We train lorry and plant drivers at customers' sites, and we build our own field kit. We now need a low-profile three-axis motion platform (heave, pitch and roll) under our two-seat cabins, 40 a year. It has to carry 550 kg with the centre of gravity up to 500 mm above the mounting face. I want at least 270 mm of heave, ±8° pitch and ±9° roll, and around mid-stroke 250 mm/s and 0.35 g. People climb in and lean, so allow for a 1 kN sideways push at the cabin's centre of gravity. Drivers step in from the ground: fully lowered, the mounting face may be 400 mm up on a flat floor, or 520 mm once it has been rolled in and levelled on a rough one. Keep it within 2.05 x 1.85 m in plan and 500 kg, for our trucks.

The cabins stand on three corners 120° apart, with five M10 bolts each: 987, 860 and 806 mm from the centre on the corner's centreline, and a pair 779 mm out, 47 mm to either side. The control cabinet exists and stands alongside. It has 230 V single phase on a 25 A breaker, 24 V, CAN, the stop relay and a braking resistor with its chopper. Mean draw should be 2.6 kVA at most. Crews connect it up several times a week, indoors, in dusty halls. If the power or the controller fails with people aboard, it must stop and stay up. Bystanders must see that it is live. Electrics to EN 60204-1.

Aim for about €20,000 in parts and bought-in units. We have a general workshop with machining, welding, fabrication and an assembly bay. Our usual suppliers cover castings, forgings, profile cutting, gears, plastics, coatings, circuit boards and standard drive components. Any site crew should be able to swap a failed drive with hand tools.

# The design

**What the brief asks of one corner**

1. Three corners carry the cabin, so three lifting legs stand under them. I allow 146 kg for moving structure: frame 65, yokes 36, cranks 45. A leg then holds (550 + 146) x 9.81 / 3 = 2.3 kN at rest. Of three legs at 120°, one can take two thirds of the sideways push, 0.67 kN.

**270 mm of stroke inside 400 mm of height**

2. Upright electric cylinders lose. With 270 mm of stroke and some 200 mm for nut, bearings and ends, they pass 400 mm before any frame is added. A crank folds down beside its gearbox instead.
3. The crank is 140 mm and the yoke above it 337 mm. The shaft lies 680 mm from the centre and the upper ball joint 915 mm. From 88.5° below level to 51.6° above, the ball rises 307 mm. Crank and yoke line up at 60.5° (cos⁻¹ 235/477), so the load always turns the crank back down.
4. A telescopic centre guide would need the same height as a cylinder. Each leg therefore guides itself: twin cranks carry a wide yoke on bearings 274 mm apart. The sideways push adds 0.67 x 337 / 274 = 0.8 kN to a pin. A single crank would put that moment into one bearing.

**Torque at the crank**

5. The ball rises at most 147 mm per radian, so the crank needs 2.3 kN x 0.147 m = 335 N m at rest and 452 N m at 1.35 g.
6. A 1.5 kW servo motor drives a catalogue helical-bevel gearbox of ratio 96. At 94% efficiency the crank takes 452 / (96 x 0.94) = 5.0 N m from the motor, and the rotor's inertia about 3.2 more. The drive is limited to 9 N m, which gives 812 N m at a stalled crank; the gearbox is rated 820. That leaves only 1%, so its maker has still to confirm what a brief stall may reach.
7. At 2,000 rpm the crank turns 2.18 rad/s, which lifts at 320 mm/s in mid-stroke.
8. The 6 N m spring brake holds 6 x 96 = 576 N m against 335. An absolute encoder saves a homing run with people aboard.

**The load path from shaft to cabin**

9. A 40 mm C45 shaft passes through the hollow gearbox shaft and is keyed to both hubs. Driven onto the stop, its limiter side carries 812 + 168 = 980 N m, or 84 N/mm² in torsion with the key seat cut away; C45 yields in shear at about 175.
10. Each crank is two 6 mm S355 plates round a turned hub and a turned bearing housing. Bores and a dowel put both pins of a leg on one axis. At the bottom the yoke leans 43°, and I allow 1.25 g there, so a pin carries 2.3 x 1.25 / (2 cos 43°) + 0.8 = 2.8 kN. With one leg down and two up, the yokes lean unequally; with the push, that loads a raised leg sideways with about 1.8 kN and its pin with about 3.2 kN. Its sealed spherical bearing is rated 31 kN dynamic.
11. The yoke is two 6 mm S355 plates bolted over the pins' flats. Two of the three bolts at each pin are shoulder screws in reamed holes, because they carry the yoke's moment in shear.
12. A rod end with a 30 mm bore sits between two lugs under each corner pad. The cabin's bolts lie both inward and outward of it, so the beams bend little. They mainly hold the corners together. At the bottom a yoke pushes its corner outward with 2.3 x 1.25 x tan 43° = 2.7 kN, which gives 2.7 / (2 cos 30°) = 1.6 kN in each beam, and 4 mm folded channels are enough: that is 3 N/mm² on the 480 mm² beside a window, and S235 yields at 235.

**When something fails**

13. Limit switches open about 1° beyond the working range. Polyurethane pads on an arm behind one crank meet their stops at 94.5° below and 56.5° above level. Steel meets steel 2° later, which at the top is still 2° short of the dead centre.
14. A stalled drive with the load on top puts about 13 kN on the lower stop. Its centre lies 15 mm outside the cheek plate's middle, so a spacer across the gearbox takes the 200 N m. The upper stop bolts to the gearbox's end feet.

**A base that crews can move and mend**

15. A welded base would need machining after welding, on a piece about 1.5 m across. I bolt folded sheet together instead, with each leg as a unit. A stay ties the motor flange to both cheeks, so that side load doesn't rock the gearbox on its feet alone.
16. Three castors rated 250 kg carry 436 / 3 = 145 kg each. M24 feet then level the platform. Feet and castors come off for a flat floor.
17. The servo drives stand in the base. In the cabinet they would need six motor and encoder cables at each set-up; now there are three to the base, for mains, DC link and signals, and one to the fence. The link socket is touch-proof, because the link stays charged. No cable goes to the moving frame. Motor and encoder cables have screwed plugs, and lamp bars on the lid show that the platform is live while it is raised.

**Making, at 40 a year**

- Sheet and plate: laser-cut, folded where needed, powder-coated with fits masked; backing panels and shims are zinc-plated. This needs no tooling. Bends stay open to the brake, and 4 mm sheet gets press nuts for M6 and M8.
- Inner crank plates, lugs and limiter arms: laser blanks, then bored, faced, drilled or tapped where they mate.
- Hubs, housings, crank pins and shafts: turned, then finished on the mill; the pins' journals and the shafts are ground.
- Crown blocks: sawn from bright flat bar, then drilled and tapped.
- Bought: gearboxes without rework, motors, drives, rod ends, bearings, switches, lamps, castors, feet, and the fence with its gate switch and beacons.

**Assembly and service**

1. Fit drives, board box and castors to the floor, on a jig.
2. Build each leg: motor, stay, cheeks, stops, foot plates. Tighten the stay's motor screws once its ears lie against both cheeks.
3. Join legs and walls to the floor. Fit switches, draw the leads, shut the boxes and plug in the motors.
4. Fit the lids, then plug in the lamps through the lid's windows.
5. Fit shafts and cranks, then set each bench-built yoke over its pins.
6. Build the top frame on a table and bolt it to the lugs.
7. Set encoder zeros; test switches, stops and brakes at full load.

To reach a servo drive, raise and prop the top frame, unplug the lamps and lift the centre lid out. With the frame down, only 30 mm lie between the two, and the lid is trapped.

**Check against the brief**

- 550 kg, centre of gravity 500 mm up: met at rest. With one leg down and two up, the low leg carries about 2.3 + 0.5 = 2.8 kN, and 2.8 x 136 mm = 380 N m against the brake's 576. Fast tilting at full load is to be tested.
- Heave: met, 307 mm.
- Pitch and roll: met, about ±9.3° and ±10.8° from a neutral height 163 mm above the lowest.
- 250 mm/s: met around mid-stroke, 320 mm/s; it falls off near the top.
- 0.35 g: not shown yet. Around mid-stroke with a centred load the sum gives 8.2 of 9 N m, but the rotor's inertia and the efficiency in it are estimates. Full-load runs have to confirm it. The present gearbox doesn't allow a higher limit, so a shortfall would call for a larger one.
- 1 kN sideways: to be tested. The pin bearings carry it, but stiffness is open. I estimate a sway at 6 Hz, the price of having no centre guide.
- Lowered height: met, 359 mm bare and 471 mm on feet, or 503 mm with the feet screwed out by the 32 mm that their nuts allow. Bare, the crank eyes pass 2.5 mm above the floor. A hall floor can be less flat than that, so thicker sole plates must still lift them; 41 mm of height are free.
- Plan: met, 1,854 mm wide and about 1,660 mm deep over the yokes.
- Mass: met by the platform alone, 436 kg. Fence, jack and props come on top, and have still to be weighed against the 500 kg for your trucks. Only 64 kg are left for them, and the fence is some 11 m long, so together they may well miss it. In that case either platform or fence must get lighter, or the fence must travel apart, which I have yet to ask you.
- Cabin bolts: met, five M10 threads in each pad.
- 25 A supply: to be tested. The brief's hardest heave takes 8.2 x 3 x 163 rad/s = 4.0 kW at the motors, and short peaks may reach 27 A. A 25 A breaker carries 8% too much for minutes, so they shouldn't trip it; full-load runs have to show that.
- Mean draw of 2.6 kVA: to be tested.
- Stops and stays up: brake torque met; stopping distances to be tested. If power fails in a fast pitch, the brakes may come close to lifting a foot, so the foot plates have anchor holes. Few crews will drill a customer's floor, so the controller must also limit the tilting speed. Power-cut tests with ballast aboard have to set the value, and nobody rides before that.
- EN 60204-1: to be tested. The cranks are open, so the platform runs inside a fence. That fence comes with the platform: free-standing mesh panels, screwed together so that they part only with a tool, and 0.5 m clear of the cabin at full tilt so that nobody is crushed between the two, with their height and their distance from the cranks to EN ISO 13857. The gate has a two-channel switch in the stop relay's circuit, which keeps the drives off while it is open. They start again only after a reset from outside the fence.
- Seen to be live: open. The lamp bars show it while the frame is raised, but lie low under it when it is down, so two beacons must light with them, at eye height on opposite corners of the fence; the cabin can't hide both. One lead from the cabinet serves beacons and gate switch, a fourth cable to plug in at each set-up. Your cabinet needs a socket for it, wired to the stop relay's circuit; whether it can have one is a question to you.
- Dusty halls: missed. Pin bearings and board box are sealed, but the servo drives have fans and stand behind open windows. They need closed covers with filtered air. How the cables enter these and how much air they need has to be worked out, and the drives' cooling must be tested in them.
- Drive swap with hand tools: missed. The drives are screwed and plugged in, but a leg that fails low must first be jacked up with its brake released. Crews need a hand jack, a socket for each brake on the outside of the base, a lead that frees one brake from there only while a button is held, and props that carry the loaded frame before anyone reaches in. Where jack and props bear has to be worked out, and how the sockets reach the brakes, whose wires run inside the motor cables.
- €20,000: not costed; it takes quotes for the bought units, the sheet work and the fence. Catalogue gearboxes, laser-cut sheet and the lack of tooling serve it.

The model that follows doesn't have the drive covers yet, nor the thicker sole plates, the brake sockets and the places for jack and props. All of them hold up its release: the drive covers because your halls are dusty, the sole plates because the cranks could strike the floor, the others because people could get hurt. The fence and its beacons stand apart from the platform and aren't drawn.

design.py (build123d, millimetres) builds the pieces and their assembly, and ends with product, the parts list, where each made piece names the folder of its shop programs. Its other words: bodies: what moves as one, the first standing still; joins: how the copies of a body hold; joints: a tree, each at 0 in the pose drawn; stops: copies that meet at the end of a range; loops: pins that close a linkage; couples: gears, screws, belts and cables; followers: pushed along until they touch; cables: drawn only; order: each copy with the way it comes from, and how far; show: about six seconds of the product at work; carries: the load of its use; yearly: how many are made in a year; spec: the ratings, loads, sizes and flows of such a product; drives: what moves each axis; tools: tool points with their payload. Part 1 of 4:

FILE: design.py
"""Low-profile three-axis motion platform for 550 kg: heave, pitch and roll by three cranks, yokes and rod ends."""
from collections import defaultdict
from math import asin, cos, degrees, radians, sin, sqrt, tan

from build123d import *


# A leg's frame has x outward, y along its shaft and z up. A side's frame has x square to its wall.
LEG_ANGLES = (-90, 30, 150)
SIDE_TURN = 60
REAR = 1

# Linkage: 307 of heave between the lowest and the highest crank angle. The limit switch opens about 1 degree beyond each.
# A buffer touches 4.9 degrees later at the bottom and 4.1 at the top; from rated speed the drive needs 3.8 and 2.6 to halt.
# The steel of the limiter meets its stop 2 degrees after the buffer, and 2 short of the dead centre, so the load always turns the crank back.
SHAFT_R, SHAFT_Z = 680, 288
CRANK, YOKE, BALL_R = 140, 337, 915
CRANK_ANGLE, CRANK_LOW, CRANK_HIGH = -23, -88.5, 51.6
CRANK_STOPS = (-94.5, 56.5)
PIN_R = SHAFT_R + CRANK * cos(radians(CRANK_ANGLE))
PIN_Z = SHAFT_Z + CRANK * sin(radians(CRANK_ANGLE))
LEAN = degrees(asin((BALL_R - PIN_R) / YOKE))
BALL_Z = PIN_Z + YOKE * cos(radians(LEAN))

# Folded sheet and screw holes
SHEET, BEND = 4, 4
OUTER = SHEET + BEND
RELIEF, RELIEF_DEPTH = 4, 2
CLEAR = {3: 3.4, 4: 4.5, 5: 5.5, 6: 6.6, 8: 9, 10: 11, 12: 13.5}
BOLT_HOLE = 8.5  # M8, close
PITCH = {3: 0.5, 4: 0.7, 5: 0.8, 6: 1, 8: 1.25, 10: 1.5, 12: 1.75, 24: 3}
CAP_HEAD = {3: (5.5, 2.5), 4: (7, 3), 5: (8.5, 4), 6: (10, 5), 8: (13, 6), 10: (16, 8), 12: (18, 10)}  # ISO 4762: head, key
BUTTON_HEAD = {5: (9.5, 2.75, 3), 10: (17.5, 5.5, 6)}  # ISO 7380: head, height, key
SUNK_KEY, SUNK_HEAD = {6: 4, 8: 5, 10: 6}, 2.24  # ISO 10642
LOCK_NUT = {5: (8, 4.7, 6.2), 6: (10, 5.2, 7), 8: (13, 6.8, 9.2), 10: (16, 8.4, 11.4)}  # ISO 7040: flats, hexagon, height
PRESS_NUT = {6: (8.7, 0.9, 11, 4), 8: (10.5, 1.4, 12.7, 5.5)}  # self-clinching: hole, shank, body, height
WING_HOLE = 7  # M6, coarse
FOLD_PLAY = 0.4  # room behind the lid's flanges; the screws draw it shut, but it is drawn open
NEST_PLAY, SHIM_W, SHIM_TAIL = 1.5, 24, 21  # room where one channel goes into another, which a shim then fills

# Base walls
WALL_N, WALL_HALF, WALL_Z, WALL_H, WALL_FLANGE = 436, 238, 176, 187, 30
WING_TURN, WING_LENGTH, WING_DROP = 40, 175, 24
WING_TOP_FLANGE, WING_FOOT_FLANGE = 164, 110
LID_GAP = 100
LID_SEAT = (26, 28)  # tabs on the top flanges, which the centre lid rests on
RIM_INSET, RIM_SCREWS, WING_SCREWS = 16, (112, 177, 211), (43, 152)
WINDOW_PITCH, WINDOW_W, WINDOW_LOW, WINDOW_HIGH = 140, 90, 81, 159
CHEEK_SCREWS = ((126, 21), (163, 41), (144, 93), (163, 145), (126, 165))
LID_SCREW_U, LID_SCREW_H = 52, 169
PANEL_T, PANEL_EDGE = 3, 8
LONG_PANEL_H, LONG_PANEL_GRID = 46, (175, 45, 3, 2)
WING_PANEL_S, WING_PANEL_H, WING_PANEL_GRID = 70, 94, (90, 85, 2, 2)
GROMMET_S, GROMMET_H, GROMMET_D = 166, 163, 9
SOCKET_U, SOCKET_H, SOCKET_THREAD, SOCKET_PITCH, SOCKET_NUT = 135, 46, 25, 1.5, (30, 4)
SOCKET_FLAT, SOCKET_PLAY = 11.8, 0.25  # a flat on the thread keeps the socket from turning
LID_Z = WALL_Z + WALL_H

# Floor and lids
FLOOR_T, FLOOR_INSET, FLOOR_R = 5, 6, 466
BAY_T, BAY_INSET, BAY_U, BAY_S, BAY_INNER = 8, 5, 164, 112, 335
FLOOR_Z = WALL_Z - FLOOR_T
BAY_Z = FLOOR_Z - BAY_T
ARM_HALF, ARM_ROOT, ARM_TONGUE, ARM_FLANGE = 128, 277, 95, 34
LID_INSET, LID_SEAM = 4, 3
LID_TRIANGLE, LID_HEXAGON, LID_HEXAGON_N = 92, 67, 272
LID_WINDOW, LID_WINDOW_AT = (88, 64, 15), (130, 65)
MOTOR_LID_R, TONGUE_R, TONGUE_END, TONGUE_HALF, TONGUE_SLOPE = 333, 487, 584, 86, 3
TONGUE_SCREWS, TONGUE_SCREW_T, TONGUE_WINDOW, TONGUE_WINDOW_AT = (510, 566), 70, (58, 32, 4), (54, 36)
LAMP_N, LAMP_L, LAMP_W, LAMP_H, LENS_H, LAMP_STUD_U = 347, 200, 48, 18, 8, 78
LENS_FLUTES, LENS_FLUTE_PITCH, LEDS, LED_PITCH = 4, 6, 18, 9.5

# Gearbox, about its output shaft
CASE_HALF, CASE_FOOT, CASE_END, CASE_BACK, CASE_BOSS = 85, 136, 100, -190, 60
FOOT_BOLTS_X, FOOT_BOLT_T, FOOT_THICK = (30, -90), 70, 20
END_BOLTS_Z, END_THICK = (-89, 41), 16
CASE_RECESS = 27
PLUG_AT = (-155, -121)
HOLLOW_D, HOLLOW_HALF = 55, 90
STAGES = (6, 4, 4)  # helical, bevel, helical
WHEEL_D, BEVEL_D, FIRST_D, MESH = 144, 104, 78, 0.3  # pitch circles
LAY_Z, LAY_D = -61, 20
LAY_X = -sqrt((WHEEL_D / 2 * (1 + 1 / STAGES[0])) ** 2 - LAY_Z ** 2)
MOTOR_X, MOTOR_Z = -230, LAY_Z + FIRST_D / 2 * (1 + 1 / STAGES[2])
OUTPUT_BEARING, OUTPUT_BEARING_T = (55, 90, 18), 56  # 6011
OUTPUT_SEAL, OUTPUT_SEAL_T = (55, 72, 8), 78  # DIN 3760
LAY_BEARING, LAY_BEARING_T, BEVEL_BEARINGS_X = (20, 47, 14), 44, (-128, -154)  # 6204
INPUT_BEARING, INPUT_BEARING_X = (35, 62, 14), -206  # 6007
INPUT_SEAL, INPUT_SEAL_X = (35, 62, 7), -208  # DIN 3760
RUN = 0.06

# Servo motor, 130 frame
MOTOR_FLANGE, MOTOR_FLANGE_T, MOTOR_SPIGOT, MOTOR_PCD, MOTOR_THREAD = 130, 12, 110, 145, 20
MOTOR_D, MOTOR_L, MOTOR_SHAFT, MOTOR_SHAFT_L = 120, 255, 22, 36
STATOR_D, ROTOR_D = 104, 62
MOTOR_BEARING, MOTOR_BEARINGS_Z = (25, 52, 15), (-20, -187)  # 6205
MOTOR_PLUGS_Z, MOTOR_PLUG_H = (-150, -205), 70
PLUG_THREAD, PLUG_PITCH, PLUG_GRIP, PLUG_D, PLUG_L, ELBOW, ELBOW_L = 23, 1, 12, 27, 60, 26, 40  # M23 plugs on angled sockets
# The drive's current limit is set to 9 N m, which is 812 N m at a stalled crank; the gearbox is rated 820.
MOTOR_TORQUE, MOTOR_LIMIT, MOTOR_RPM, EFFICIENCY = 7.2, 9, 2000, 0.94
RATIO = STAGES[0] * STAGES[1] * STAGES[2]

# Cheeks, foot plates, feet and casters
CHEEK_T = CASE_HALF + SHEET
CHEEK_TOE, CHEEK_BROW = 44, 31
CHEEK_WINDOW, CHEEK_WINDOWS_X = (50, 23), (36, -89)
STAY_HALF, STAY_EDGE, STAY_ARCH = 66, 13, 59
BROW_HOLE = 10  # M8, coarse: the cheek is clamped between the motor lid and the stay
# The lower stop is a block on a larger ear, and a spacer ties it to a small ear of the other cheek
STOP_BLOCK_T, STOP_SCREW, STOP_SCREWS = 25, 12, ((-84, 104), (-24, 90))
STOP_NOSE = ((-10, 102, 12), (-72, 118, 30), (-97, 118, 10))
STOP_SPACER_T, STOP_SPACER_Z, STOP_SPACER_EAR = 20, 81, 10
STOP_SPACER_TAPS = (26, 32)  # thread and drill depths
# The upper stop is a bracket behind the crank, on the gearbox's two end feet. Its heights are from the gearbox's middle
BRACKET_T, BRACKET_FINGER, BRACKET_HEIGHTS = 30, 18, (56, 90, 98, 112)  # fingers' ends, spine's back, under the crank's screws, under its plate
BRACKET_FINGERS, BRACKET_TIP, BRACKET_CHAMFER = (34, 28), -85, 15
LOW_HEAD = (16, 1.5, 5)  # head, height and key of the screw in the upper foot, which the yoke passes; the hole is left empty otherwise
FOOT_R, FOOT_STUD, FOOT_D, FOOT_H, FOOT_NECK = 813, 24, 63, 195, 51
FOOT_WASHER, FOOT_SPRING, FOOT_NUT = (25, 44, 4), (24.5, 40, 5), (36, 21.5)
SOLE_Z, SOLE_T, FOOT_PLATE_T, PACKINGS = 112, 8, 12, (8, 8)
FOOT_PLATE_Z = SOLE_Z + SOLE_T
PACKING_Z = FOOT_PLATE_Z + FOOT_PLATE_T
PLATE_HALF, PACKING_X, PACKING_NOTCH_X = 80, (-120, 72), -50
PLATE_WINDOW, PLATE_WINDOW_X = (170, 76, 20), -40
NOSE_LOBE, FRONT_LOBE, REAR_LOBE, ANCHOR_D = 33, (124, 104, 21), (-175, 118, 24), 13
SOLE_SCREWS = ((118, 45), (-150, 70))
CASTER_R, CASTER_TRAIL, CASTER_WHEEL, CASTER_W, CASTER_AXLE = 400, 35, 110, 32, 12
CASTER_PLATE, CASTER_HOLES, CASTER_PACKING = (104, 84, 4), (80, 60), 15
TIE_SCREW, TIE_PRONG = (430, 63), 15
CASTER_H = BAY_Z - CASTER_PACKING

# Shaft and cranks
HUB_BORE, SHAFT_PLAY, SHAFT_HALF, SHAFT_EDGE, SHAFT_SCREW = 40, 0.03, 153, 1, 12
SHAFT_D = HUB_BORE - SHAFT_PLAY
KEY_W, KEY_H, KEY_SEAT, KEY_TOP = 12, 8, 5, 23.3  # DIN 6885 12 x 8
MID_KEY, END_KEY, KEY_PLAY = 100, 63, 0.2
CRANK_IN, CRANK_PLATE, CRANK_GAP = 114, 6, 34
HUB_T = CRANK_IN + CRANK_PLATE
CRANK_OUT = HUB_T + CRANK_GAP + CRANK_PLATE
END_KEY_T = HUB_T + CRANK_GAP - KEY_PLAY - END_KEY / 2  # the outer plate shuts each short key in
HUB_D, HUB_NOSE, HUB_BOLT_R, HUB_BOLTS = 90, 55, 37, 8
NOSE_HOLE = HUB_NOSE + 0.5
EYE_D, HOUSING_D, EYE_BOLT_R, EYE_BOLTS, EYE_HOLE = 67, 65, 25, 6, 33
SPIGOT_D, SPIGOT_L, SPIGOT_PLAY, HOUSING_BORE = 35, 5, 0.03, 30
DOWEL_D, DOWEL_L, DOWEL_OUT, DOWEL_ANGLE, DOWEL_FIT, DOWEL_HOLE = 6, 30, 11, 157.5, 0.02, 6.2
PIN_BEARING, BEARING_RING_W, BEARING_BALL, BEARING_PRESS = (20, 35, 16), 12, 29, 0.02  # GE 20, seat M7, journal h6
CLIP, CLIP_GROOVE_W = (30, 37, 1.5), 1.6  # JV 35
PIN_COLLAR, PIN_COLLAR_L = 24, 4
PIN_NECK, PIN_NECK_L, PIN_CONE_L, PIN_D, PIN_END = 28.5, 23, 22, 45, 253
CAM_T, CAM_R, DOG_ANGLES, DOG_SCREW, DOG_TIP = 6, 55, (93, 244), (57, 9), 89
LIMITER_HUB, LIMITER_TAPER, LIMITER_ANGLE = 47, 14, 238
LIMITER_L, LIMITER_T = 126, 23
# A stalled drive, with the load on the lower one, puts 13 kN on a buffer. That squashes its outer end by 13 to 25%, and the load at rest by 4 to 8%.
BUFFER_L, BUFFER_W, BUFFER_T, BUFFER_PROUD, BUFFER_PLAY = 70, 22, 12, 4, 0.5
BUFFERS = ((-1, 76), (1, 59))  # flank, and middle along it: the lower stop's, and the upper one's
SWITCH_AT, SWITCH_TILT, SWITCH_T, SWITCH_SCREW = (-88, 57), 4, 25, (-62, 8)
LEVER_L, LEVER_TRAVEL, ROLLER_D, SPINDLE_D = 26, 75, 12, 6
LEVER_SET = -45  # clamped to point between the two dogs, which turn it either way
LEAD_IN = 0.5

# Yoke, about the crank pins
YOKE_GAP, YOKE_PLATE, YOKE_IN, YOKE_OUT, YOKE_HEEL = 40, 6, 192, 243, -12
CROWN_TOP, CROWN_H, CROWN_L = 277, 60, 120
PIN_BOLTS = (200, 220, 240)
FITTED_BOLTS, FITTED_SHANK, FITTED_PLAY = PIN_BOLTS[::2], (8, 50), 0.03
FITTED_THREAD, FITTED_HEAD, WASHER_M6 = (6, 11), (13, 5.5, 4), (6.4, 12, 1.6)  # ISO 7379: the head is lower and the nut smaller than the middle bolt's
SPACER_BOLTS, SPACER_D = ((218, 90), (169, 205)), 25
CROWN_BOLTS, CROWN_BACK_BOLT = ((44, 264), (25, 245)), (44, 227)
ROD_BORE, ROD_HEAD, ROD_W, ROD_BALL, ROD_BALL_W, ROD_L = 30, 70, 25, 50.8, 37, 110  # POS 30
ROD_THREAD, ROD_PITCH, ROD_NECK, ROD_NUT = 30, 2, 36, (46, 15)

# Top frame, about the rod ends' centres
BEAM_N, BEAM_Z, BEAM_H, BEAM_FLANGE = 520, 4, 64, 50
TIP_R, TIP_T, TIP_H, TIP_FLANGE, TIP_TURN = 1005, 113, 34, 43, 30
BEAM_HALF = (BEAM_N * sin(radians(SIDE_TURN)) - TIP_T) / cos(radians(SIDE_TURN))
BEAM_WINDOWS, BEAM_WINDOW_PITCH, BEAM_WINDOW = ((0, -1), (1, 1), (3, -1), (4, 1), (6, -1), (7, 1)), 65, (32, 30)
BEAM_SCREW_N, BEAM_SCREW_U, TIE_HOLE, BEAM_TIES_U, BRACE_TIES_U = 492, 240, 7, (0, 420), (0, 185)
CROSS_R, CROSS_FLANGE, CROSS_HALF, CROSS_WINDOW, CROSS_WINDOW_T = 478, 48, 312, (90, 26), 165
BRACE_N, BRACE_FLANGE, BRACE_HALF, BRACE_SCREW = 237, 46, 338, (262, 373)
BRACE_WINDOW, BRACE_WINDOWS, BRACE_WINDOW_PITCH = (78, 32), 5, 128
PAD_T, PAD_INNER, PAD_HALF = 10, 752, 105
UNDER_Z = BEAM_Z + BEAM_H - SHEET - PAD_T
PAD_Z = BEAM_Z + BEAM_H
TIP_BOLTS, PAD_BOLTS_U = ((986, 87), (864, 87)), (603, 649)
CABIN_HOLES = ((987, 0), (860, 0), (806, 0), (779, 47), (779, -47))  # M10
LUG_T, LUG_IN, LUG_L, LUG_EAR, LUG_BOSS, LUG_BOLT = 20, 32.5, 103, 13, 26, 40
LUG_OUT = LUG_IN + LUG_T
CLEVIS_SPACER, CLEVIS_WASHER, CLEVIS_PLAY, WASHER_M10 = 36, (38, 3), 0.05, (10.5, 20, 2)
CLEVIS_PILOT = (29.8, 5)

# Electrics
DRIVE_N, DRIVE_SIZE, DRIVE_SINK, DRIVE_SCREWS, FLANGE_T = 310, (150, 120, 121), 101, (120, 134), 4
DRIVE_CAPS, DRIVE_CAP_N, DRIVE_BACK_PLUGS, DRIVE_PLUG_H, DRIVE_PLUG_L = (-42, 42), 55, (30, -5), 40, 10
DRIVE_ELBOWS_N, DRIVE_ELBOW_U, DRIVE_ELBOW_H, DRIVE_FAN, DRIVE_FAN_H = (-18, -50), -20, 142, 40, 76
BOX_WALL, BOX_FLOOR, BOX_LID, BOX_POST, BOX_THREAD, GASKET_T, GASKET_SQUEEZE = 4, 3, 19, 8, 14, 1.25, 0.25
BOARD_BOX, BOARD_GLAND_H, BOARD_GLAND_PITCH = (160, 70), 52, 26
BOARD_FACES = ((0, -22), (90, 0), (180, 22))  # for each side: the box's face that its two glands and its lamp socket are in, and their middle
INLET_BOX, INLET_U, INLET_H, INLET_SCREW, INLET_GLAND_PITCH = (120, 60), -145, 16, (39, 14), 30
INLET_SOCKETS = {"Power socket": 20, "Link socket": -20}  # from the box's middle
INLET_N, DRIVER_HOLE = WALL_N - SHEET - INLET_BOX[0] / 2, 6
GLANDS, GLAND_PITCH, GLAND_THREAD_L = {16: (19, 8.2, 25), 20: (24, 12.2, 28)}, 1.5, 8  # flats, bore, height
BLOCK_SIZE, BLOCK_SCREW_U, BLOCK_PAD, BLOCK_POLES = (30, 70, 36), 41, 9, 6
EARTH_AT, EARTH_ANGLE, TOOTHED_T = (270, -215), -30, 0.7
RING_T, RING_L, RING_BARREL = 1, 16, 6  # DIN 46234
BOARD, BOARD_T, BOARD_CORNER, BOARD_HOLES = 130, 1.6, 4, 116
BOARD_SPACER, SPACER_STUD, SPACER_THREAD = 10, 8, 8
BOARD_PLUG_N, BOARD_PLUG_U = 44, 22
LAMP_THREAD, LAMP_GRIP, LAMP_MOUTH, LAMP_PLUG_D, LAMP_PLUG_L = 12, 7, 14, 15, 35  # M12 plugs, IEC 61076-2-101


def polar(radius, angle):
    return radius * cos(radians(angle)), radius * sin(radians(angle))


def turned(point, angle):
    """A point or a rounded corner, turned about the origin."""
    c, s = polar(1, angle)
    return (point[0] * c - point[1] * s, point[0] * s + point[1] * c, *point[2:])


def both(half):
    """Points on the +y side, and their mirror images in the order that closes an outline."""
    return [*half, *((x, -y, *r) for x, y, *r in reversed(half) if abs(y) > 1e-6)]


def left_right(half):
    return [*half, *((-x, y, *r) for x, y, *r in reversed(half) if abs(x) > 1e-6)]


def thrice(points):
    return [turned(p, a) for a in LEG_ANGLES for p in points]


def ring(radius, count, start=0):
    return [polar(radius, start + 360 * k / count) for k in range(count)]


def grid(dx, dy, nx=2, ny=2, at=(0, 0)):
    return [(at[0] + dx * (i - (nx - 1) / 2), at[1] + dy * (j - (ny - 1) / 2)) for i in range(nx) for j in range(ny)]


def beside(n, u, *radius):
    """In a leg's plan: n out from the centre toward the next side, and u along that side toward the leg."""
    return turned((n, -u, *radius), SIDE_TURN)


def on_wing(s, inset, *radius):
    """In a leg's plan: s along the wall's wing from its corner, and inset behind its face."""
    (x, y), (dx, dy) = beside(WALL_N, WALL_HALF), turned((-inset, -s), SIDE_TURN - WING_TURN)
    return (x + dx, y + dy, *radius)


def wall_corner(inset, *radius):
    return beside(WALL_N - inset, WALL_HALF - inset * tan(radians(WING_TURN / 2)), *radius)


def setback(angle, radius=OUTER):
    """From a bend's sharp corner to where its radius begins."""
    return radius * tan(radians(angle / 2))


def outline(corners):
    """A polygon of (x, y) and (x, y, radius) corners."""
    with BuildSketch() as sketch:
        Polygon(*[c[:2] for c in corners], align=None)
        for x, y, *radius in corners:
            if radius:
                fillet(sketch.vertices().sort_by_distance((x, y, 0))[0], radius[0])
    return sketch.sketch


def holes(points, d):
    """Round holes in the sketch that is open."""
    with Locations(*points):
        Circle(d / 2, mode=Mode.SUBTRACT)


def drill(plane, points, d, depth):
    """Round holes in the part that is open, from a plane along its normal."""
    with BuildSketch(plane) as sketch:
        with Locations(*points):
            Circle(d / 2)
    extrude(sketch.sketch, amount=depth, dir=plane.z_dir, mode=Mode.SUBTRACT)


def panel(plane, corners, depth=SHEET, mode=Mode.ADD):
    """An outline on a plane, extruded along its normal."""
    extrude(plane * outline(corners), amount=depth, dir=plane.z_dir, mode=mode)


def spin(corners, plane=Plane.XZ, mode=Mode.ADD):
    """A (radius, height) profile, revolved about its plane's upright axis."""
    revolve(plane * outline(corners), Axis(plane.origin, plane.y_dir), mode=mode)


def fold(plane, start, end, angle):
    """Adds a bend to the sheet on plane, at the edge that has the sheet on its left. Returns the plane, folded with it."""
    a, b, normal = plane.from_local_coords(start), plane.from_local_coords(end), plane.z_dir
    axis = Axis(a + normal * OUTER, a - b) if angle > 0 else Axis(a - normal * BEND, b - a)
    revolve(Face(Wire.make_polygon([a, b, b + normal * SHEET, a + normal * SHEET])), axis, abs(angle))
    origin, x_dir, z_dir = (v.rotate(axis, abs(angle)) for v in (plane.origin - axis.position, plane.x_dir, normal))
    return Plane(axis.position + origin, x_dir, z_dir)


def sleeve_profile(bore, outside, length, edge=LEAD_IN):
    a, b = bore / 2, outside / 2
    return [(a + edge, 0), (b - edge, 0), (b, edge), (b, length - edge), (b - edge, length), (a + edge, length), (a, length - edge), (a, edge)]


def hexagon(plane, flats, height, mode=Mode.ADD):
    panel(plane, ring(flats / sqrt(3), 6), height, mode)


def socket_hole():
    """A round hole with a flat at its top."""
    with BuildSketch() as sketch:
        Circle(SOCKET_THREAD / 2 + SOCKET_PLAY)
        with Locations((0, SOCKET_FLAT + SOCKET_PLAY)):
            Rectangle(SOCKET_THREAD, 2, align=(Align.CENTER, Align.MIN), mode=Mode.SUBTRACT)
    return sketch.sketch


def on_flank(side, along, off=0):
    """In the limiter's frame: along one of its flanks from the hub, and off it."""
    return turned((along, side * (LIMITER_HUB + off)), -side * LIMITER_TAPER)


def on_stop(end, along, off=0):
    """About the shaft: along the face of the lower stop (0) or the upper one (1), and into it."""
    return turned(on_flank(BUFFERS[end][0], along, BUFFER_PROUD + off), LIMITER_ANGLE + CRANK_STOPS[end])


def buffer_seat(side, along):
    """In the crank's frame: the middle of a buffer's seat, with x along the flank and y square to it."""
    return Rot(0, 0, LIMITER_ANGLE) * Pos(*on_flank(side, along, BUFFER_PROUD - BUFFER_T)) * Rot(0, 0, 90 - side * (90 + LIMITER_TAPER))


def shaft_plane(y):
    """Square to a leg's shaft at y: its x is outward, its y up, its normal -y."""
    return Plane.XZ.offset(-y)


def face_plane(n):
    """The outside of a wall or beam: its x runs toward the leg, its y up, its normal inward."""
    return Plane((n, 0, 0), (0, -1, 0), (-1, 0, 0))


ON_Z = (Align.CENTER, Align.CENTER, Align.MIN)
RIM_POINTS = [beside(WALL_N - RIM_INSET, u) for u in RIM_SCREWS] + [on_wing(WING_SCREWS[0], RIM_INSET)]
LID_POINTS = RIM_POINTS + [on_wing(WING_SCREWS[1], RIM_INSET)]
EAR_POINTS, MOTOR_LID_POINTS = both(LID_POINTS[:1]), both(LID_POINTS[1:])
MID_POINT = beside(WALL_N - RIM_INSET, 0)
FLOOR_NUTS, LID_NUTS = (both([turned(p, -SIDE_TURN) for p in points]) for points in ([MID_POINT, *RIM_POINTS], LID_POINTS))
WING = Plane((*on_wing(0, 0), 0), (*turned((0, -1), SIDE_TURN - WING_TURN), 0), (*turned((-1, 0), SIDE_TURN - WING_TURN), 0))
TONGUE = Plane((TONGUE_R, 0, 0), (cos(radians(TONGUE_SLOPE)), 0, sin(radians(TONGUE_SLOPE))), (-sin(radians(TONGUE_SLOPE)), 0, cos(radians(TONGUE_SLOPE))))
BRACE_WEB = Plane.YZ.offset(BRACE_N)
TONGUE_POINTS = both([(r - TONGUE_R, TONGUE_SCREW_T) for r in TONGUE_SCREWS])
FOOT_BOLTS = both([(x, FOOT_BOLT_T) for x in FOOT_BOLTS_X])
HUB_POINTS, EYE_POINTS = ring(HUB_BOLT_R, HUB_BOLTS), ring(EYE_BOLT_R, EYE_BOLTS, 180 / EYE_BOLTS)
CRANK_POINTS = HUB_POINTS + [(CRANK + x, y) for x, y in EYE_POINTS]
MOTOR_POINTS = ring(MOTOR_PCD / 2, 4, 45)
STAY_POINTS = MOTOR_POINTS[:2]
DOG_POINTS, LAMP_POINTS = both([DOG_SCREW]), both([(0, LAMP_STUD_U)])
SWITCH_POINTS = both([SWITCH_SCREW])
FITTED_POINTS, CLAMP_POINTS = left_right([(t, 0) for t in FITTED_BOLTS]), left_right([(PIN_BOLTS[1], 0)])
YOKE_POINTS = CLAMP_POINTS + left_right([*SPACER_BOLTS, *CROWN_BOLTS, CROWN_BACK_BOLT])
PAD_POINTS = both([*TIP_BOLTS, *(beside(BEAM_SCREW_N, u) for u in PAD_BOLTS_U)])
LUG_POINTS = grid(2 * LUG_BOLT, LUG_IN + LUG_OUT, at=(BALL_R, 0))
BRACE_POINTS = both([beside(BEAM_SCREW_N, BEAM_SCREW_U), beside(*BRACE_SCREW)])
DRIVE_POINTS, BLOCK_POINTS, BOARD_POINTS = grid(*DRIVE_SCREWS), both([(0, BLOCK_SCREW_U)]), grid(BOARD_HOLES, BOARD_HOLES)
DOWEL_AT = polar(HUB_BOLT_R, DOWEL_ANGLE)
INLET_POINTS = [(-INLET_U + u, INLET_H + h) for u, h in left_right([INLET_SCREW])]


# ---------------------------------------------------------------- base

def make_side_wall(rear=False):
    """A long wall with two wings; the rear one takes the sockets and the inlet box."""
    face, low, high = face_plane(WALL_N), OUTER, WALL_H - OUTER
    corner = WALL_HALF - setback(WING_TURN)
    left, right, lip = corner - RELIEF, corner + RELIEF, WALL_FLANGE - OUTER
    shift, mitre = corner - setback(WING_TURN), 5
    foot_end, top_end, end = shift + WING_FOOT_FLANGE, shift + WING_TOP_FLANGE, shift + WING_LENGTH
    notch_low, notch_high = low + RELIEF_DEPTH, high - RELIEF_DEPTH
    seat_side, seat_end = LID_GAP + LID_SEAT[0], high + lip + LID_SEAT[1]
    with BuildPart() as wall:
        panel(face, [(0, low), (left, low), (left, notch_low), (corner, notch_low), (corner, notch_high), (left, notch_high), (left, high), (LID_GAP, high),
                     (LID_GAP, notch_high), (LID_GAP - RELIEF, notch_high), (LID_GAP - RELIEF, WALL_H - SHEET), (0, WALL_H - SHEET)])
        panel(fold(face, (0, low), (left, low), 90), [(0, low), (0, low - lip), (left - mitre, low - lip), (left, low)])
        panel(fold(face, (left, high), (LID_GAP, high), 90), [(LID_GAP, high), (left, high), (left - mitre, high + lip), (seat_side, high + lip, 3),
                                                              (seat_side, seat_end, 4), (LID_GAP, seat_end, 4)])
        wing = fold(face, (corner, notch_low), (corner, notch_high), WING_TURN)
        panel(wing, [(corner, notch_low), (right, notch_low), (right, low), (foot_end, low), (foot_end, notch_low), (foot_end + RELIEF, notch_low),
                     (foot_end + RELIEF, low - RELIEF), (end - 16, -WING_DROP), (end, -WING_DROP), (end, notch_high), (top_end, notch_high), (top_end, high),
                     (right, high), (right, notch_high), (corner, notch_high)])
        panel(fold(wing, (right, low), (foot_end, low), 90), [(right, low), (right + mitre, low - lip), (foot_end, low - lip), (foot_end, low)])
        panel(fold(wing, (top_end, high), (right, high), 90), [(right, high), (top_end, high), (top_end, high + lip), (right + mitre, high + lip)])
        drill(wing, [(shift + s, h) for s, h in CHEEK_SCREWS], WING_HOLE, SHEET)
        drill(wing, grid(*WING_PANEL_GRID, at=(shift + WING_PANEL_S, WING_PANEL_H)), CLEAR[5], SHEET)
        mirror(about=Plane.XZ)
        for x, base, apex in ((-WINDOW_PITCH, WINDOW_LOW, WINDOW_HIGH), (0, WINDOW_HIGH - 4, WINDOW_LOW - 4), (WINDOW_PITCH, WINDOW_LOW, WINDOW_HIGH)):
            panel(face, [(x - WINDOW_W / 2, base, 3), (x + WINDOW_W / 2, base, 3), (x, apex, 3)], mode=Mode.SUBTRACT)
        drill(Plane.XY, FLOOR_NUTS, PRESS_NUT[8][0], SHEET)
        drill(Plane.XY.offset(WALL_H), LID_NUTS, PRESS_NUT[8][0], -SHEET)
        drill(face, left_right([(LID_SCREW_U, LID_SCREW_H)]), CLEAR[8], SHEET)
        drill(wing, [(shift + GROMMET_S, GROMMET_H)], GROMMET_D, SHEET)
        if rear:
            for u in (SOCKET_U, *(INLET_U + u for u in INLET_SOCKETS.values())):
                extrude(face * Pos(-u, SOCKET_H) * socket_hole(), amount=SHEET, dir=face.z_dir, mode=Mode.SUBTRACT)
            drill(face, INLET_POINTS, CLEAR[5], SHEET)
            post = INLET_BOX[0] / 2 - BOX_POST
            drill(Plane.XY.offset(WALL_H), [(INLET_N + post, INLET_U - post)], DRIVER_HOLE, -SHEET)  # for the driver, over a screw of the box's lid
        else:
            drill(face, grid(*LONG_PANEL_GRID, at=(0, LONG_PANEL_H)), CLEAR[5], SHEET)
    return wall.part


def make_rear_wall():
    return make_side_wall(rear=True)


def backing_panel(dx, dy, nx, ny):
    with BuildPart() as backing:
        with BuildSketch():
            RectangleRounded(dx * (nx - 1) + 2 * PANEL_EDGE, dy * (ny - 1) + 2 * PANEL_EDGE, 5)
            holes(grid(dx, dy, nx, ny), CLEAR[5])
        extrude(amount=PANEL_T)
    return backing.part


def make_long_panel():
    return backing_panel(*LONG_PANEL_GRID)


def make_wing_panel():
    return backing_panel(*WING_PANEL_GRID)


def make_floor():
    """Ties the three walls together and carries the electrics"""
    rear = LEG_ANGLES[REAR] + SIDE_TURN
    with BuildPart() as floor:
        with BuildSketch():
            add(outline(thrice(both([wall_corner(FLOOR_INSET, 8), on_wing(BAY_S + 20, FLOOR_INSET, 8), (FLOOR_R, CASE_HALF, 8)])[::-1])))
            for angle in LEG_ANGLES:
                add(outline([turned(p, angle) for p in both([(150, 25, 15), (310, 115, 15)])]), mode=Mode.SUBTRACT)
                add(outline([turned(p, angle) for p in both([(CASTER_R - 52, 110, 15), (CASTER_R + 48, 60, 15)])]), mode=Mode.SUBTRACT)
            holes(thrice([*both(RIM_POINTS), MID_POINT]), CLEAR[8])
            holes(thrice([beside(DRIVE_N + n, u) for n, u in DRIVE_POINTS]), 5)
            holes([turned(EARTH_AT, rear)], 6)
            holes(BOARD_POINTS, 3)
        extrude(amount=FLOOR_T)
    return floor.part


def make_bay_plate():
    """Spans the motor bay from wall to wall and carries a caster."""
    with BuildPart() as plate:
        with BuildSketch():
            add(outline(both([(FLOOR_R - 8, CASE_HALF, 8), on_wing(BAY_S, BAY_INSET, 4), wall_corner(BAY_INSET, 8), beside(WALL_N - BAY_INSET, BAY_U, 4),
                              beside(WALL_N - 45, BAY_U, 10), (BAY_INNER + 25, 150, 40), (BAY_INNER, 70, 20)])))
            holes(both(RIM_POINTS[1:]), CLEAR[8])
            holes(grid(*CASTER_HOLES, at=(CASTER_R, 0)), 8)
        extrude(amount=BAY_T)
    return plate.part


def make_caster_packing():
    """Carries the caster, and the prongs of the upper packing are screwed to it"""
    with BuildPart() as packing:
        with BuildSketch():
            RectangleRounded(CASTER_PLATE[0], 2 * (TIE_SCREW[1] + TIE_PRONG), 10)
            holes(grid(*CASTER_HOLES), CLEAR[8])
            holes(both([(TIE_SCREW[0] - CASTER_R, TIE_SCREW[1])]), 10)
        extrude(amount=CASTER_PACKING)
    return packing.part


def make_centre_lid():
    """Three arms reach to the long walls, and turn down behind them. Their ears are screwed to the top flanges, and so tie the legs together."""
    edge, tip, ear = WALL_N - SHEET - FOLD_PLAY - OUTER, WALL_N - LID_INSET, ARM_TONGUE + RELIEF
    arm = both([(ARM_ROOT, ARM_HALF, 10), (tip, ARM_HALF, 5), (tip, ear, 3), (edge - RELIEF_DEPTH, ear), (edge - RELIEF_DEPTH, ARM_TONGUE), (edge, ARM_TONGUE)])[::-1]
    sides = [a + SIDE_TURN for a in LEG_ANGLES]
    with BuildPart() as lid:
        with BuildSketch():
            add(outline([turned(p, a) for a in sides for p in arm]))
            add(outline([(*polar(LID_TRIANGLE, a), 4) for a in sides]), mode=Mode.SUBTRACT)
            for angle in sides:
                add(outline([turned((LID_HEXAGON_N + x, y, 10), angle) for x, y in ring(LID_HEXAGON, 6)]), mode=Mode.SUBTRACT)
                holes([turned((LAMP_N + n, u), angle) for n, u in LAMP_POINTS], CLEAR[5])
            for angle in LEG_ANGLES:
                with Locations(*[turned(p, angle) for p in both([LID_WINDOW_AT])]):
                    RectangleRounded(*LID_WINDOW, rotation=angle + 90, mode=Mode.SUBTRACT)
            holes(thrice(EAR_POINTS), CLEAR[8])
        extrude(amount=SHEET)
        for angle in sides:
            flange = fold(Plane.XY.rotated((0, 0, angle)), (edge, -ARM_TONGUE), (edge, ARM_TONGUE), -90)
            panel(flange, both([(edge, ARM_TONGUE), (edge + ARM_FLANGE - OUTER, ARM_TONGUE, 5)]))
            drill(flange, both([(edge + WALL_H - BEND - LID_SCREW_H, LID_SCREW_U)]), PRESS_NUT[8][0], SHEET)
    return lid.part


def make_motor_lid():
    """Its tongue rises with the cheeks toward the gearbox."""
    root, finger, inset, seam = TONGUE_R - setback(TONGUE_SLOPE), 402, LID_INSET, ARM_HALF + LID_SEAM
    with BuildPart() as lid:
        with BuildSketch():
            add(outline(both([(root, TONGUE_HALF), (root - 6, TONGUE_HALF + 2), on_wing(WING_TOP_FLANGE, inset), wall_corner(inset, 8), beside(WALL_N - inset, seam, 3),
                              beside(finger, seam, 3), beside(finger, 160, 8), beside(330, 160, 15), (MOTOR_LID_R, 165, 10)])))
            add(outline(both([(385, 130, 4), (410, 170, 4)])), mode=Mode.SUBTRACT)
            holes(MOTOR_LID_POINTS, CLEAR[8])
        extrude(amount=SHEET)
        fold(Plane.XY, (root, -TONGUE_HALF), (root, TONGUE_HALF), TONGUE_SLOPE)
        with BuildSketch(TONGUE):
            add(outline(both([(setback(TONGUE_SLOPE), TONGUE_HALF), (TONGUE_END - TONGUE_R, TONGUE_HALF, 6)])))
            with Locations(*both([TONGUE_WINDOW_AT])):
                RectangleRounded(*TONGUE_WINDOW, mode=Mode.SUBTRACT)
            holes(TONGUE_POINTS, CLEAR[8])
        extrude(amount=SHEET)
    return lid.part


def cheek(stop):
    """Wraps under the gearbox's foot and round its end, and joins it to a wall and the motor lid."""
    face, low, end, waist = shaft_plane(CHEEK_T), -CASE_FOOT + BEND, CASE_END - BEND, CASE_BOSS + 2
    wing = Plane(WING.origin - Vector(SHAFT_R, 0, SHAFT_Z - WALL_Z), WING.x_dir, WING.z_dir).offset(SHEET)
    turn = 90 - SIDE_TURN + WING_TURN
    meet = (CHEEK_T - wing.origin.Y) / wing.x_dir.Y
    back, root = wing.origin.X + meet * wing.x_dir.X + setback(turn, BEND), meet - setback(turn, BEND)
    lid = Plane(TONGUE.origin - Vector(SHAFT_R, 0, SHAFT_Z - LID_Z), TONGUE.x_dir, TONGUE.z_dir)
    brow = lambda x, down=0: (lid.origin.X + turned((x, -OUTER - down), TONGUE_SLOPE)[0], lid.origin.Z + turned((x, -OUTER - down), TONGUE_SLOPE)[1])
    brow_in, brow_out, heel, toe, tab = 6, TONGUE_END - TONGUE_R - 4, -128, 76, -114
    wing_low, wing_high = 11, WALL_H - 13
    flange_low, flange_high = wing.origin.Z + wing_low, wing.origin.Z + wing_high
    (spacer_x, _), ear_back, ear_top = STOP_SCREWS[0], brow(brow_out + 3)[0], STOP_SPACER_Z + STOP_SPACER_EAR
    ear = ([(-26, waist, 10), (STOP_NOSE[0][0], waist + 10, 10), *STOP_NOSE[:-1], (ear_back, *STOP_NOSE[-1][1:])] if stop else
           [(spacer_x + STOP_SPACER_EAR, 52, 20), (spacer_x + STOP_SPACER_EAR, ear_top, 9), (ear_back, ear_top, 9)])
    with BuildPart() as part:
        with BuildSketch(face):
            add(outline([(heel, low), (toe, low), (end, tab), (end, -waist), (-26, -waist, 10), (-waist, -26, 10), (-waist, 24, 10), *ear, brow(brow_out + 3, RELIEF_DEPTH),
                         brow(brow_out, RELIEF_DEPTH), brow(brow_out), brow(brow_in), brow(brow_in, 5), (back, flange_high), (back, flange_low), (back + RELIEF_DEPTH, flange_low),
                         (back + RELIEF_DEPTH, low - 7), (heel - RELIEF, low - 7), (heel - RELIEF, low + RELIEF_DEPTH), (heel, low + RELIEF_DEPTH)]))
            with Locations(*[(x, -CASE_FOOT + FOOT_THICK + CHEEK_WINDOW[1] / 2 - 1) for x in CHEEK_WINDOWS_X]):
                RectangleRounded(*CHEEK_WINDOW, 2, mode=Mode.SUBTRACT)
            with Locations((CASE_END - END_THICK - 9, END_BOLTS_Z[0] - 2)):
                RectangleRounded(20, 40, 2, mode=Mode.SUBTRACT)
            holes([PLUG_AT], 20)
            if stop:
                holes(STOP_SCREWS, CLEAR[STOP_SCREW])
            else:
                holes([(spacer_x, STOP_SPACER_Z)], CLEAR[8])
                holes([(SWITCH_AT[0] + x, SWITCH_AT[1] + y) for x, y in (turned(p, SWITCH_TILT) for p in SWITCH_POINTS)], 4)
        extrude(amount=SHEET)
        lip = CHEEK_TOE - OUTER
        panel(fold(face, (heel, low), (toe, low), 90), [(heel, low), (heel, low - lip, 4), (toe, low - lip, 4), (toe, low)])
        panel(fold(face, (end, tab), (end, -waist), 90), [(end, tab), (end + lip, tab, 4), (end + lip, -waist, 4), (end, -waist)])
        panel(fold(face, brow(brow_out), brow(brow_in), 90), [brow(brow_in), brow(brow_out), brow(brow_out, OUTER - CHEEK_BROW), brow(brow_in, OUTER - CHEEK_BROW)])
        fold(face, (back, flange_high), (back, flange_low), -turn)
        panel(wing, [(root, wing_low), (root, wing_high), (116, wing_high, 4), (116, 157, 4), (134, 143, 4), (134, 44, 4), (116, 29, 4), (116, wing_low, 4)])
        drill(wing, CHEEK_SCREWS, PRESS_NUT[6][0], SHEET)
        drill(lid, TONGUE_POINTS, BROW_HOLE, -SHEET)
        drill(Plane.XY.offset(-CASE_FOOT), FOOT_BOLTS, CLEAR[10], -SHEET)
        drill(Plane.YZ.offset(CASE_END), [(FOOT_BOLT_T, END_BOLTS_Z[0])], CLEAR[10], SHEET)
        if stop:
            mirror(about=Plane.XZ, mode=Mode.REPLACE)
        else:
            drill(wing, [(GROMMET_S, GROMMET_H)], GROMMET_D, SHEET)
    return part.part


def make_switch_cheek():
    return cheek(stop=False)


def make_stop_cheek():
    return cheek(stop=True)


def make_gearbox_stay():
    """Ties the top of the gearbox to the cheeks and the motor lid, so that side loads can't twist the leg.
    The motor's two upper screws hold it, and are tightened once its ears lie against both cheeks"""
    under, turn, seat = TONGUE.offset(-2 * SHEET), 90 - TONGUE_SLOPE, SHAFT_R + MOTOR_X - MOTOR_FLANGE_T
    back = (seat - under.origin.X) / under.x_dir.X + setback(turn, BEND)
    flange = Plane((seat, 0, SHAFT_Z + MOTOR_Z - LID_Z), (0, 1, 0), (1, 0, 0))
    (first, last), outside, inside = (r - TONGUE_R for r in TONGUE_SCREWS), CHEEK_T - OUTER, CHEEK_T - CHEEK_BROW
    top, bottom = under.from_local_coords((back, 0, -BEND)).Z - flange.origin.Z, STAY_POINTS[0][1] - STAY_EDGE
    with BuildPart() as stay:
        panel(under, both([(back, STAY_HALF), (back + 2 * OUTER, STAY_HALF, 20), (first - STAY_EDGE, outside, 20), (last + STAY_EDGE, outside, 4), (last + STAY_EDGE, inside, 4), (first, inside, 10)]))
        fold(under, (back, STAY_HALF), (back, -STAY_HALF), -turn)
        panel(flange, left_right([(STAY_HALF, bottom, 6), (STAY_HALF, top)]), -SHEET)
        drill(flange, [(0, 0)], 2 * STAY_ARCH, -SHEET)
        drill(flange, STAY_POINTS, CLEAR[8], -SHEET)
        drill(under, TONGUE_POINTS, PRESS_NUT[8][0], SHEET)
    return stay.part


def lobed(inset, waist):
    """The foot plate's outline, inset all round: five lobes on a web."""
    lobes = [(FOOT_R - SHAFT_R, 0, NOSE_LOBE), *both([FRONT_LOBE, REAR_LOBE])]
    (fx, fy, fr), (rx, ry, rr) = FRONT_LOBE, REAR_LOBE
    with BuildSketch() as sketch:
        add(outline(both([(fx + 13 - inset, 35), (fx + 13 - inset, fy), (fx - 6, fy + fr - 4 - inset), *waist, (rx + 8, ry + rr - 5 - inset), (rx - rr + 5 + inset, ry), (rx + inset, 55, 30)])))
        for x, y, radius in lobes:
            with Locations((x, y)):
                Circle(radius - inset)
        for x, y, radius in lobes:
            fillet([v for v in sketch.vertices() if abs((Vector(v) - Vector(x, y)).length - radius + inset) < 1e-4 and len({e.geom_type for e in sketch.edges() if v in e.vertices()}) == 2], 12)
        holes(both([FRONT_LOBE[:2], REAR_LOBE[:2]]), ANCHOR_D)
    return sketch.sketch


def make_foot_plate():
    """Its thread for the levelling foot is half a diameter long, and bears 6 N/mm2; the nut on top locks it."""
    with BuildPart() as plate:
        with BuildSketch():
            add(lobed(0, [(PACKING_X[1] + 6, PLATE_HALF + 2, 20), (PACKING_X[0], PLATE_HALF + 2, 20)]))
            with Locations((PLATE_WINDOW_X, 0)):
                RectangleRounded(*PLATE_WINDOW, mode=Mode.SUBTRACT)
            holes([(FOOT_R - SHAFT_R, 0)], FOOT_STUD)
            holes(FOOT_BOLTS, CLEAR[10])
            holes(both(SOLE_SCREWS), 6)
        extrude(amount=FOOT_PLATE_T)
    return plate.part


def make_sole_plate():
    """Stands on the floor when feet and casters are left off; its notches take the heads of the foot bolts."""
    inset, edge, notch = 3, PLATE_HALF - 1, FOOT_BOLT_T - 17
    notches = [p for x in FOOT_BOLTS_X for p in ((x + 30, edge, 5), (x + 14, notch, 8), (x - 14, notch, 8), (x - 30, edge, 5))]
    with BuildPart() as plate:
        with BuildSketch():
            add(lobed(inset, [(PACKING_X[1] + 8, edge, 15), *notches[:-1]]))
            with Locations((PLATE_WINDOW_X, 0)):
                RectangleRounded(*PLATE_WINDOW, mode=Mode.SUBTRACT)
            holes([(FOOT_R - SHAFT_R, 0)], FOOT_STUD + 2)
        extrude(amount=SOLE_T)
        with Locations(*[Pos(x, y) * Rot(180, 0, 0) for x, y in both(SOLE_SCREWS)]):
            CounterSinkHole(CLEAR[6] / 2, SUNK_HEAD * 6 / 2, counter_sink_angle=90)
    return plate.part

def packing(thickness, upper):
    back, front = PACKING_X
    x, y = TIE_SCREW[0] - SHAFT_R, TIE_SCREW[1]
    # The upper one reaches round the caster, and ties the gearbox's foot to the floor against the load's moment
    prong = [(back, y + TIE_PRONG), (x - TIE_PRONG, y + TIE_PRONG, 8), (x - TIE_PRONG, y - TIE_PRONG, 8), (back, y - TIE_PRONG, 15)] if upper else []
    with BuildPart() as plate:
        with BuildSketch():
            add(outline(both([(front, 38, 3), (front - 8, 42, 3), (front - 8, PLATE_HALF + 2, 10), (back, PLATE_HALF + 2, 3), *prong])))
            with Locations(((back + front) / 2 - 6, 0)):
                RectangleRounded(140, 96, 15, mode=Mode.SUBTRACT)
            holes(FOOT_BOLTS, CLEAR[10])
            if upper:
                holes(both([(x, y)]), CLEAR[10])
                with Locations(*both([(PACKING_NOTCH_X, PLATE_HALF + 2)])):
                    RectangleRounded(14, 24, 3, mode=Mode.SUBTRACT)
        extrude(amount=thickness)
    return plate.part


def make_lower_packing():
    return packing(PACKINGS[0], upper=False)


def make_upper_packing():
    return packing(PACKINGS[1], upper=True)


def sleeve(bore, outside, length, edge=LEAD_IN):
    with BuildPart() as part:
        spin(sleeve_profile(bore, outside, length, edge))
    return part.part


def make_stop_block():
    """The lower stop. Its screws hold the buffer's 13 kN on the cheek by friction; the front one comes from behind the cheek."""
    start = BUFFERS[0][1] - BUFFER_L / 2 - 2
    with BuildPart() as block:
        with BuildSketch():
            add(outline([(*on_stop(0, LIMITER_L), 2), (*on_stop(0, start), 1), *STOP_NOSE]))
            holes(STOP_SCREWS[:1], CLEAR[STOP_SCREW])
            holes(STOP_SCREWS[1:], STOP_SCREW)
        extrude(amount=STOP_BLOCK_T)
    return block.part


STOP_SPACER_ENDS = ((-1, STOP_SCREWS[0][1], STOP_SCREW), (1, STOP_SPACER_Z, 8))  # side, height, thread


def make_stop_spacer(drilled=True):
    """Spans the gearbox from cheek to cheek. It takes the 200 N m that the buffer's overhang would put on the ear, with 130 N/mm2."""
    top, low, high, knee = STOP_NOSE[-1][1], STOP_SPACER_Z - 9, STOP_SPACER_Z + STOP_SPACER_EAR, 42 - CASE_HALF
    with BuildPart() as spacer:
        panel(Plane.XY, [(-CASE_HALF, low), (CASE_HALF, low), (CASE_HALF, high), (knee + top - high, high, 20), (knee, top, 10), (-CASE_HALF, top)], STOP_SPACER_T)
        for side, z, d in STOP_SPACER_ENDS if drilled else ():
            spin(tapped_hole(d, *STOP_SPACER_TAPS), Plane((side * CASE_HALF, z, STOP_SPACER_T / 2), (0, side, 0), (0, 0, 1)), Mode.SUBTRACT)
    return spacer.part


BRACKET_X = CASE_END - END_THICK
BRACKET_POINTS = [(-FOOT_BOLT_T, z) for z in END_BOLTS_Z]
FINGER_SPANS = [(z - width / 2, z + width / 2) for z, width in zip(END_BOLTS_Z, BRACKET_FINGERS)]


def make_stop_bracket(milled=True):
    """The upper stop, with 125 N/mm2 at a stall. Its fingers are the nuts of the gearbox's end feet, and the buffer presses them on these."""
    end, back, low, high = (-t for t in BRACKET_HEIGHTS)
    (bottom, lower), (upper, top) = FINGER_SPANS
    rear = BRACKET_X - BRACKET_T
    with BuildPart() as bracket:
        panel(Plane.YZ.offset(rear), [(end, bottom, 2), (end, lower, 2), (back, lower, 3), (back, upper, 3), (end, upper, 2), (end, top, 2), (low, top, 6), (high, upper - 10, 20),
                                      (high, BRACKET_TIP), (low, BRACKET_TIP), (low, bottom, 2)], BRACKET_T)
        if milled:
            panel(Plane.YZ.offset(rear), [(0, bottom), (0, top), (back, top), (back, bottom)], BRACKET_T - BRACKET_FINGER, Mode.SUBTRACT)
            panel(shaft_plane(back), [(0, 0), on_stop(1, 0), on_stop(1, LIMITER_L), (0, -LIMITER_L)], back - high, Mode.SUBTRACT)
            panel(shaft_plane(low), [(BRACKET_X, BRACKET_TIP), (BRACKET_X, BRACKET_TIP + BRACKET_CHAMFER), (BRACKET_X - BRACKET_CHAMFER, BRACKET_TIP)], low - high, Mode.SUBTRACT)
            drill(Plane.YZ.offset(rear), BRACKET_POINTS, 10, BRACKET_T)
    return bracket.part


# ---------------------------------------------------------------- shaft and cranks

KEY_SEATS = ((0, MID_KEY), *((t, END_KEY + KEY_W) for t in (END_KEY_T, -END_KEY_T)))
SHAFT_TAP, PIN_TAP = (28, 36), (18, 24)  # thread and drill depths


def tapped_hole(d, thread, depth):
    """The profile of a blind tapped hole, from z = 0 upward."""
    core = round(d - PITCH[d] + 0.01, 1) / 2
    return [(0, 0), (d / 2, 0), (d / 2, thread), (core, thread), (core, depth), (0, depth + core * tan(radians(31)))]


def make_shaft():
    """Passes through the gearbox's hollow shaft, 40 H7, and keys both hubs in line"""
    radius, edge = SHAFT_D / 2, SHAFT_EDGE
    with BuildPart() as shaft:
        spin([(0, -SHAFT_HALF), (radius - edge, -SHAFT_HALF), (radius, edge - SHAFT_HALF), (radius, SHAFT_HALF - edge), (radius - edge, SHAFT_HALF), (0, SHAFT_HALF)])
        for way in (1, -1):
            spin([(r, way * (SHAFT_HALF - z)) for r, z in tapped_hole(SHAFT_SCREW, *SHAFT_TAP)], mode=Mode.SUBTRACT)
        with BuildSketch(Plane.YZ.offset(radius - KEY_SEAT)):
            for middle, length in KEY_SEATS:
                with Locations((0, middle)):
                    SlotOverall(length, KEY_W, rotation=90)
        extrude(amount=KEY_SEAT, mode=Mode.SUBTRACT)
    return shaft.part


def crank_plate(centre_hole, eye_hole, drilled=True):
    with BuildPart() as plate:
        with BuildSketch():
            slant = degrees(asin((HUB_D - EYE_D) / 2 / CRANK))
            hub, eye = polar(HUB_D / 2, 90 - slant), polar(EYE_D / 2, 90 - slant)
            Polygon(*both([(CRANK + eye[0], eye[1]), hub]), align=None)
            Circle(HUB_D / 2)
            with Locations((CRANK, 0)):
                Circle(EYE_D / 2)
            holes([(0, 0)], centre_hole)
            holes([(CRANK, 0)], eye_hole)
            if drilled:
                holes(CRANK_POINTS, BOLT_HOLE)
        extrude(amount=CRANK_PLATE)
    return plate.part


def make_outer_crank_plate():
    return crank_plate(CLEAR[SHAFT_SCREW], EYE_HOLE)


def make_inner_crank_plate():
    """Its two bores take the hub's nose and the housing's spigot, and set the crank's radius; the dowel sets its angle."""
    with BuildPart() as plate:
        add(crank_plate(HUB_NOSE, SPIGOT_D))
        chamfer([e for e in plate.edges().group_by(Axis.Z)[-1] if e.is_closed and e.radius > BOLT_HOLE], LEAD_IN)
        drill(Plane.XY, [DOWEL_AT], DOWEL_D + DOWEL_FIT, CRANK_PLATE)
    return plate.part


HUB_NOSE_L = HUB_T - HOLLOW_HALF


def make_crank_hub():
    """Its nose centres the inner plate and bears on the gearbox's hollow shaft; its dowel hole is placed from the keyway."""
    bore, nose, body, edge = HUB_BORE / 2, (HUB_NOSE - SPIGOT_PLAY) / 2, HUB_D / 2, LEAD_IN
    with BuildPart() as hub:
        spin([(bore + edge, -HUB_NOSE_L), (nose - edge, -HUB_NOSE_L), (nose, edge - HUB_NOSE_L), (nose, 0), (body - edge, 0), (body, edge), (body, CRANK_GAP - edge),
              (body - edge, CRANK_GAP), (bore + edge, CRANK_GAP), (bore, CRANK_GAP - edge), (bore, edge - HUB_NOSE_L)])
        panel(Plane.XY.offset(-HUB_NOSE_L), both([(0, KEY_W / 2), (KEY_TOP, KEY_W / 2)]), HUB_NOSE_L + CRANK_GAP, Mode.SUBTRACT)
        drill(Plane.XY, HUB_POINTS, BOLT_HOLE, CRANK_GAP)
        drill(Plane.XY, [DOWEL_AT], DOWEL_D - DOWEL_FIT, CRANK_GAP)
    return hub.part


BEARING_T = HUB_T + CRANK_GAP / 2
SEAT_Z, CLIP_Z = (CRANK_GAP - BEARING_RING_W) / 2, (CRANK_GAP + BEARING_RING_W) / 2
PIN_WASHER = (BOLT_HOLE, PIN_COLLAR, BEARING_T - PIN_BEARING[2] / 2 - CRANK_IN)


def make_bearing_housing():
    """One spherical bearing is pressed against its shoulder and secured by a ring. It takes no moment, so the yoke can't cock it."""
    bore, spigot, body, edge = HOUSING_BORE / 2, (SPIGOT_D - SPIGOT_PLAY) / 2, HOUSING_D / 2, LEAD_IN
    seat, groove = (PIN_BEARING[1] - BEARING_PRESS) / 2, CLIP[1] / 2
    with BuildPart() as housing:
        spin([(bore, -SPIGOT_L), (spigot - edge, -SPIGOT_L), (spigot, edge - SPIGOT_L), (spigot, 0), (body - edge, 0), (body, edge), (body, CRANK_GAP - edge), (body - edge, CRANK_GAP),
              (seat + edge, CRANK_GAP), (seat, CRANK_GAP - edge), (seat, CLIP_Z + CLIP_GROOVE_W), (groove, CLIP_Z + CLIP_GROOVE_W), (groove, CLIP_Z), (seat, CLIP_Z), (seat, SEAT_Z), (bore, SEAT_Z)])
        drill(Plane.XY, EYE_POINTS, BOLT_HOLE, CRANK_GAP)
    return housing.part


def make_pin_washer():
    return sleeve(*PIN_WASHER)


PIN_SHOULDER = BEARING_T + PIN_BEARING[2] / 2
PIN_JOURNAL, PIN_BLOCK, PIN_LENGTH = PIN_BEARING[2] - 0.5, PIN_NECK_L + PIN_CONE_L, PIN_END - PIN_SHOULDER


def make_crank_pin():
    """A journal for the bearing, and a block with two flats that the yoke plates are bolted to; z = 0 is its shoulder."""
    journal, collar, neck, block = PIN_BEARING[0] / 2, PIN_COLLAR / 2, PIN_NECK / 2, PIN_D / 2
    with BuildPart() as pin:
        spin([(0, -PIN_JOURNAL), (journal - LEAD_IN, -PIN_JOURNAL), (journal, LEAD_IN - PIN_JOURNAL), (journal, 0), (collar, 0), (collar, PIN_COLLAR_L), (neck, 2 * PIN_COLLAR_L),
              (neck, PIN_NECK_L), (block, PIN_BLOCK), (block, PIN_LENGTH - 1), (block - 1, PIN_LENGTH), (0, PIN_LENGTH)])
        spin([(r, z - PIN_JOURNAL) for r, z in tapped_hole(8, *PIN_TAP)], mode=Mode.SUBTRACT)
        with Locations(*left_right([(YOKE_GAP / 2 + 5, 0)])):
            Box(10, PIN_D, 2 * PIN_LENGTH, mode=Mode.SUBTRACT)
        drill(Plane.YZ.offset(-block), [(0, PIN_BOLTS[1] - PIN_SHOULDER)], BOLT_HOLE, PIN_D)
        drill(Plane.YZ.offset(-block), [(0, t - PIN_SHOULDER) for t in FITTED_BOLTS], FITTED_SHANK[0], PIN_D)
    return pin.part


def make_cam_plate():
    with BuildPart() as cam:
        with BuildSketch():
            Circle(CAM_R)
            for angle in DOG_ANGLES:
                add(outline([turned(p, angle) for p in both([(HUB_BOLT_R, 30), (DOG_SCREW[0] + 10, 16, 6)])]))
            holes([(0, 0)], NOSE_HOLE)
            holes(HUB_POINTS + [turned(p, a) for a in DOG_ANGLES for p in DOG_POINTS], BOLT_HOLE)
            holes([(DOWEL_AT[0], -DOWEL_AT[1])], DOWEL_HOLE)
        extrude(amount=CAM_T)
    return cam.part


def make_cam_dog():
    """One turns the switch's lever down beyond the top of the stroke, the other turns it up beyond the bottom; both could pass under the roller."""
    with BuildPart() as dog:
        with BuildSketch():
            add(outline(both([(HUB_D / 2 + 3, 24, 2), (DOG_SCREW[0] + 5, 15.5, 10), (DOG_SCREW[0] + 16, 6, 20), (DOG_TIP, 2, 1.5)])))
            holes(DOG_POINTS, BOLT_HOLE)
        extrude(amount=CRANK_PLATE)
    return dog.part
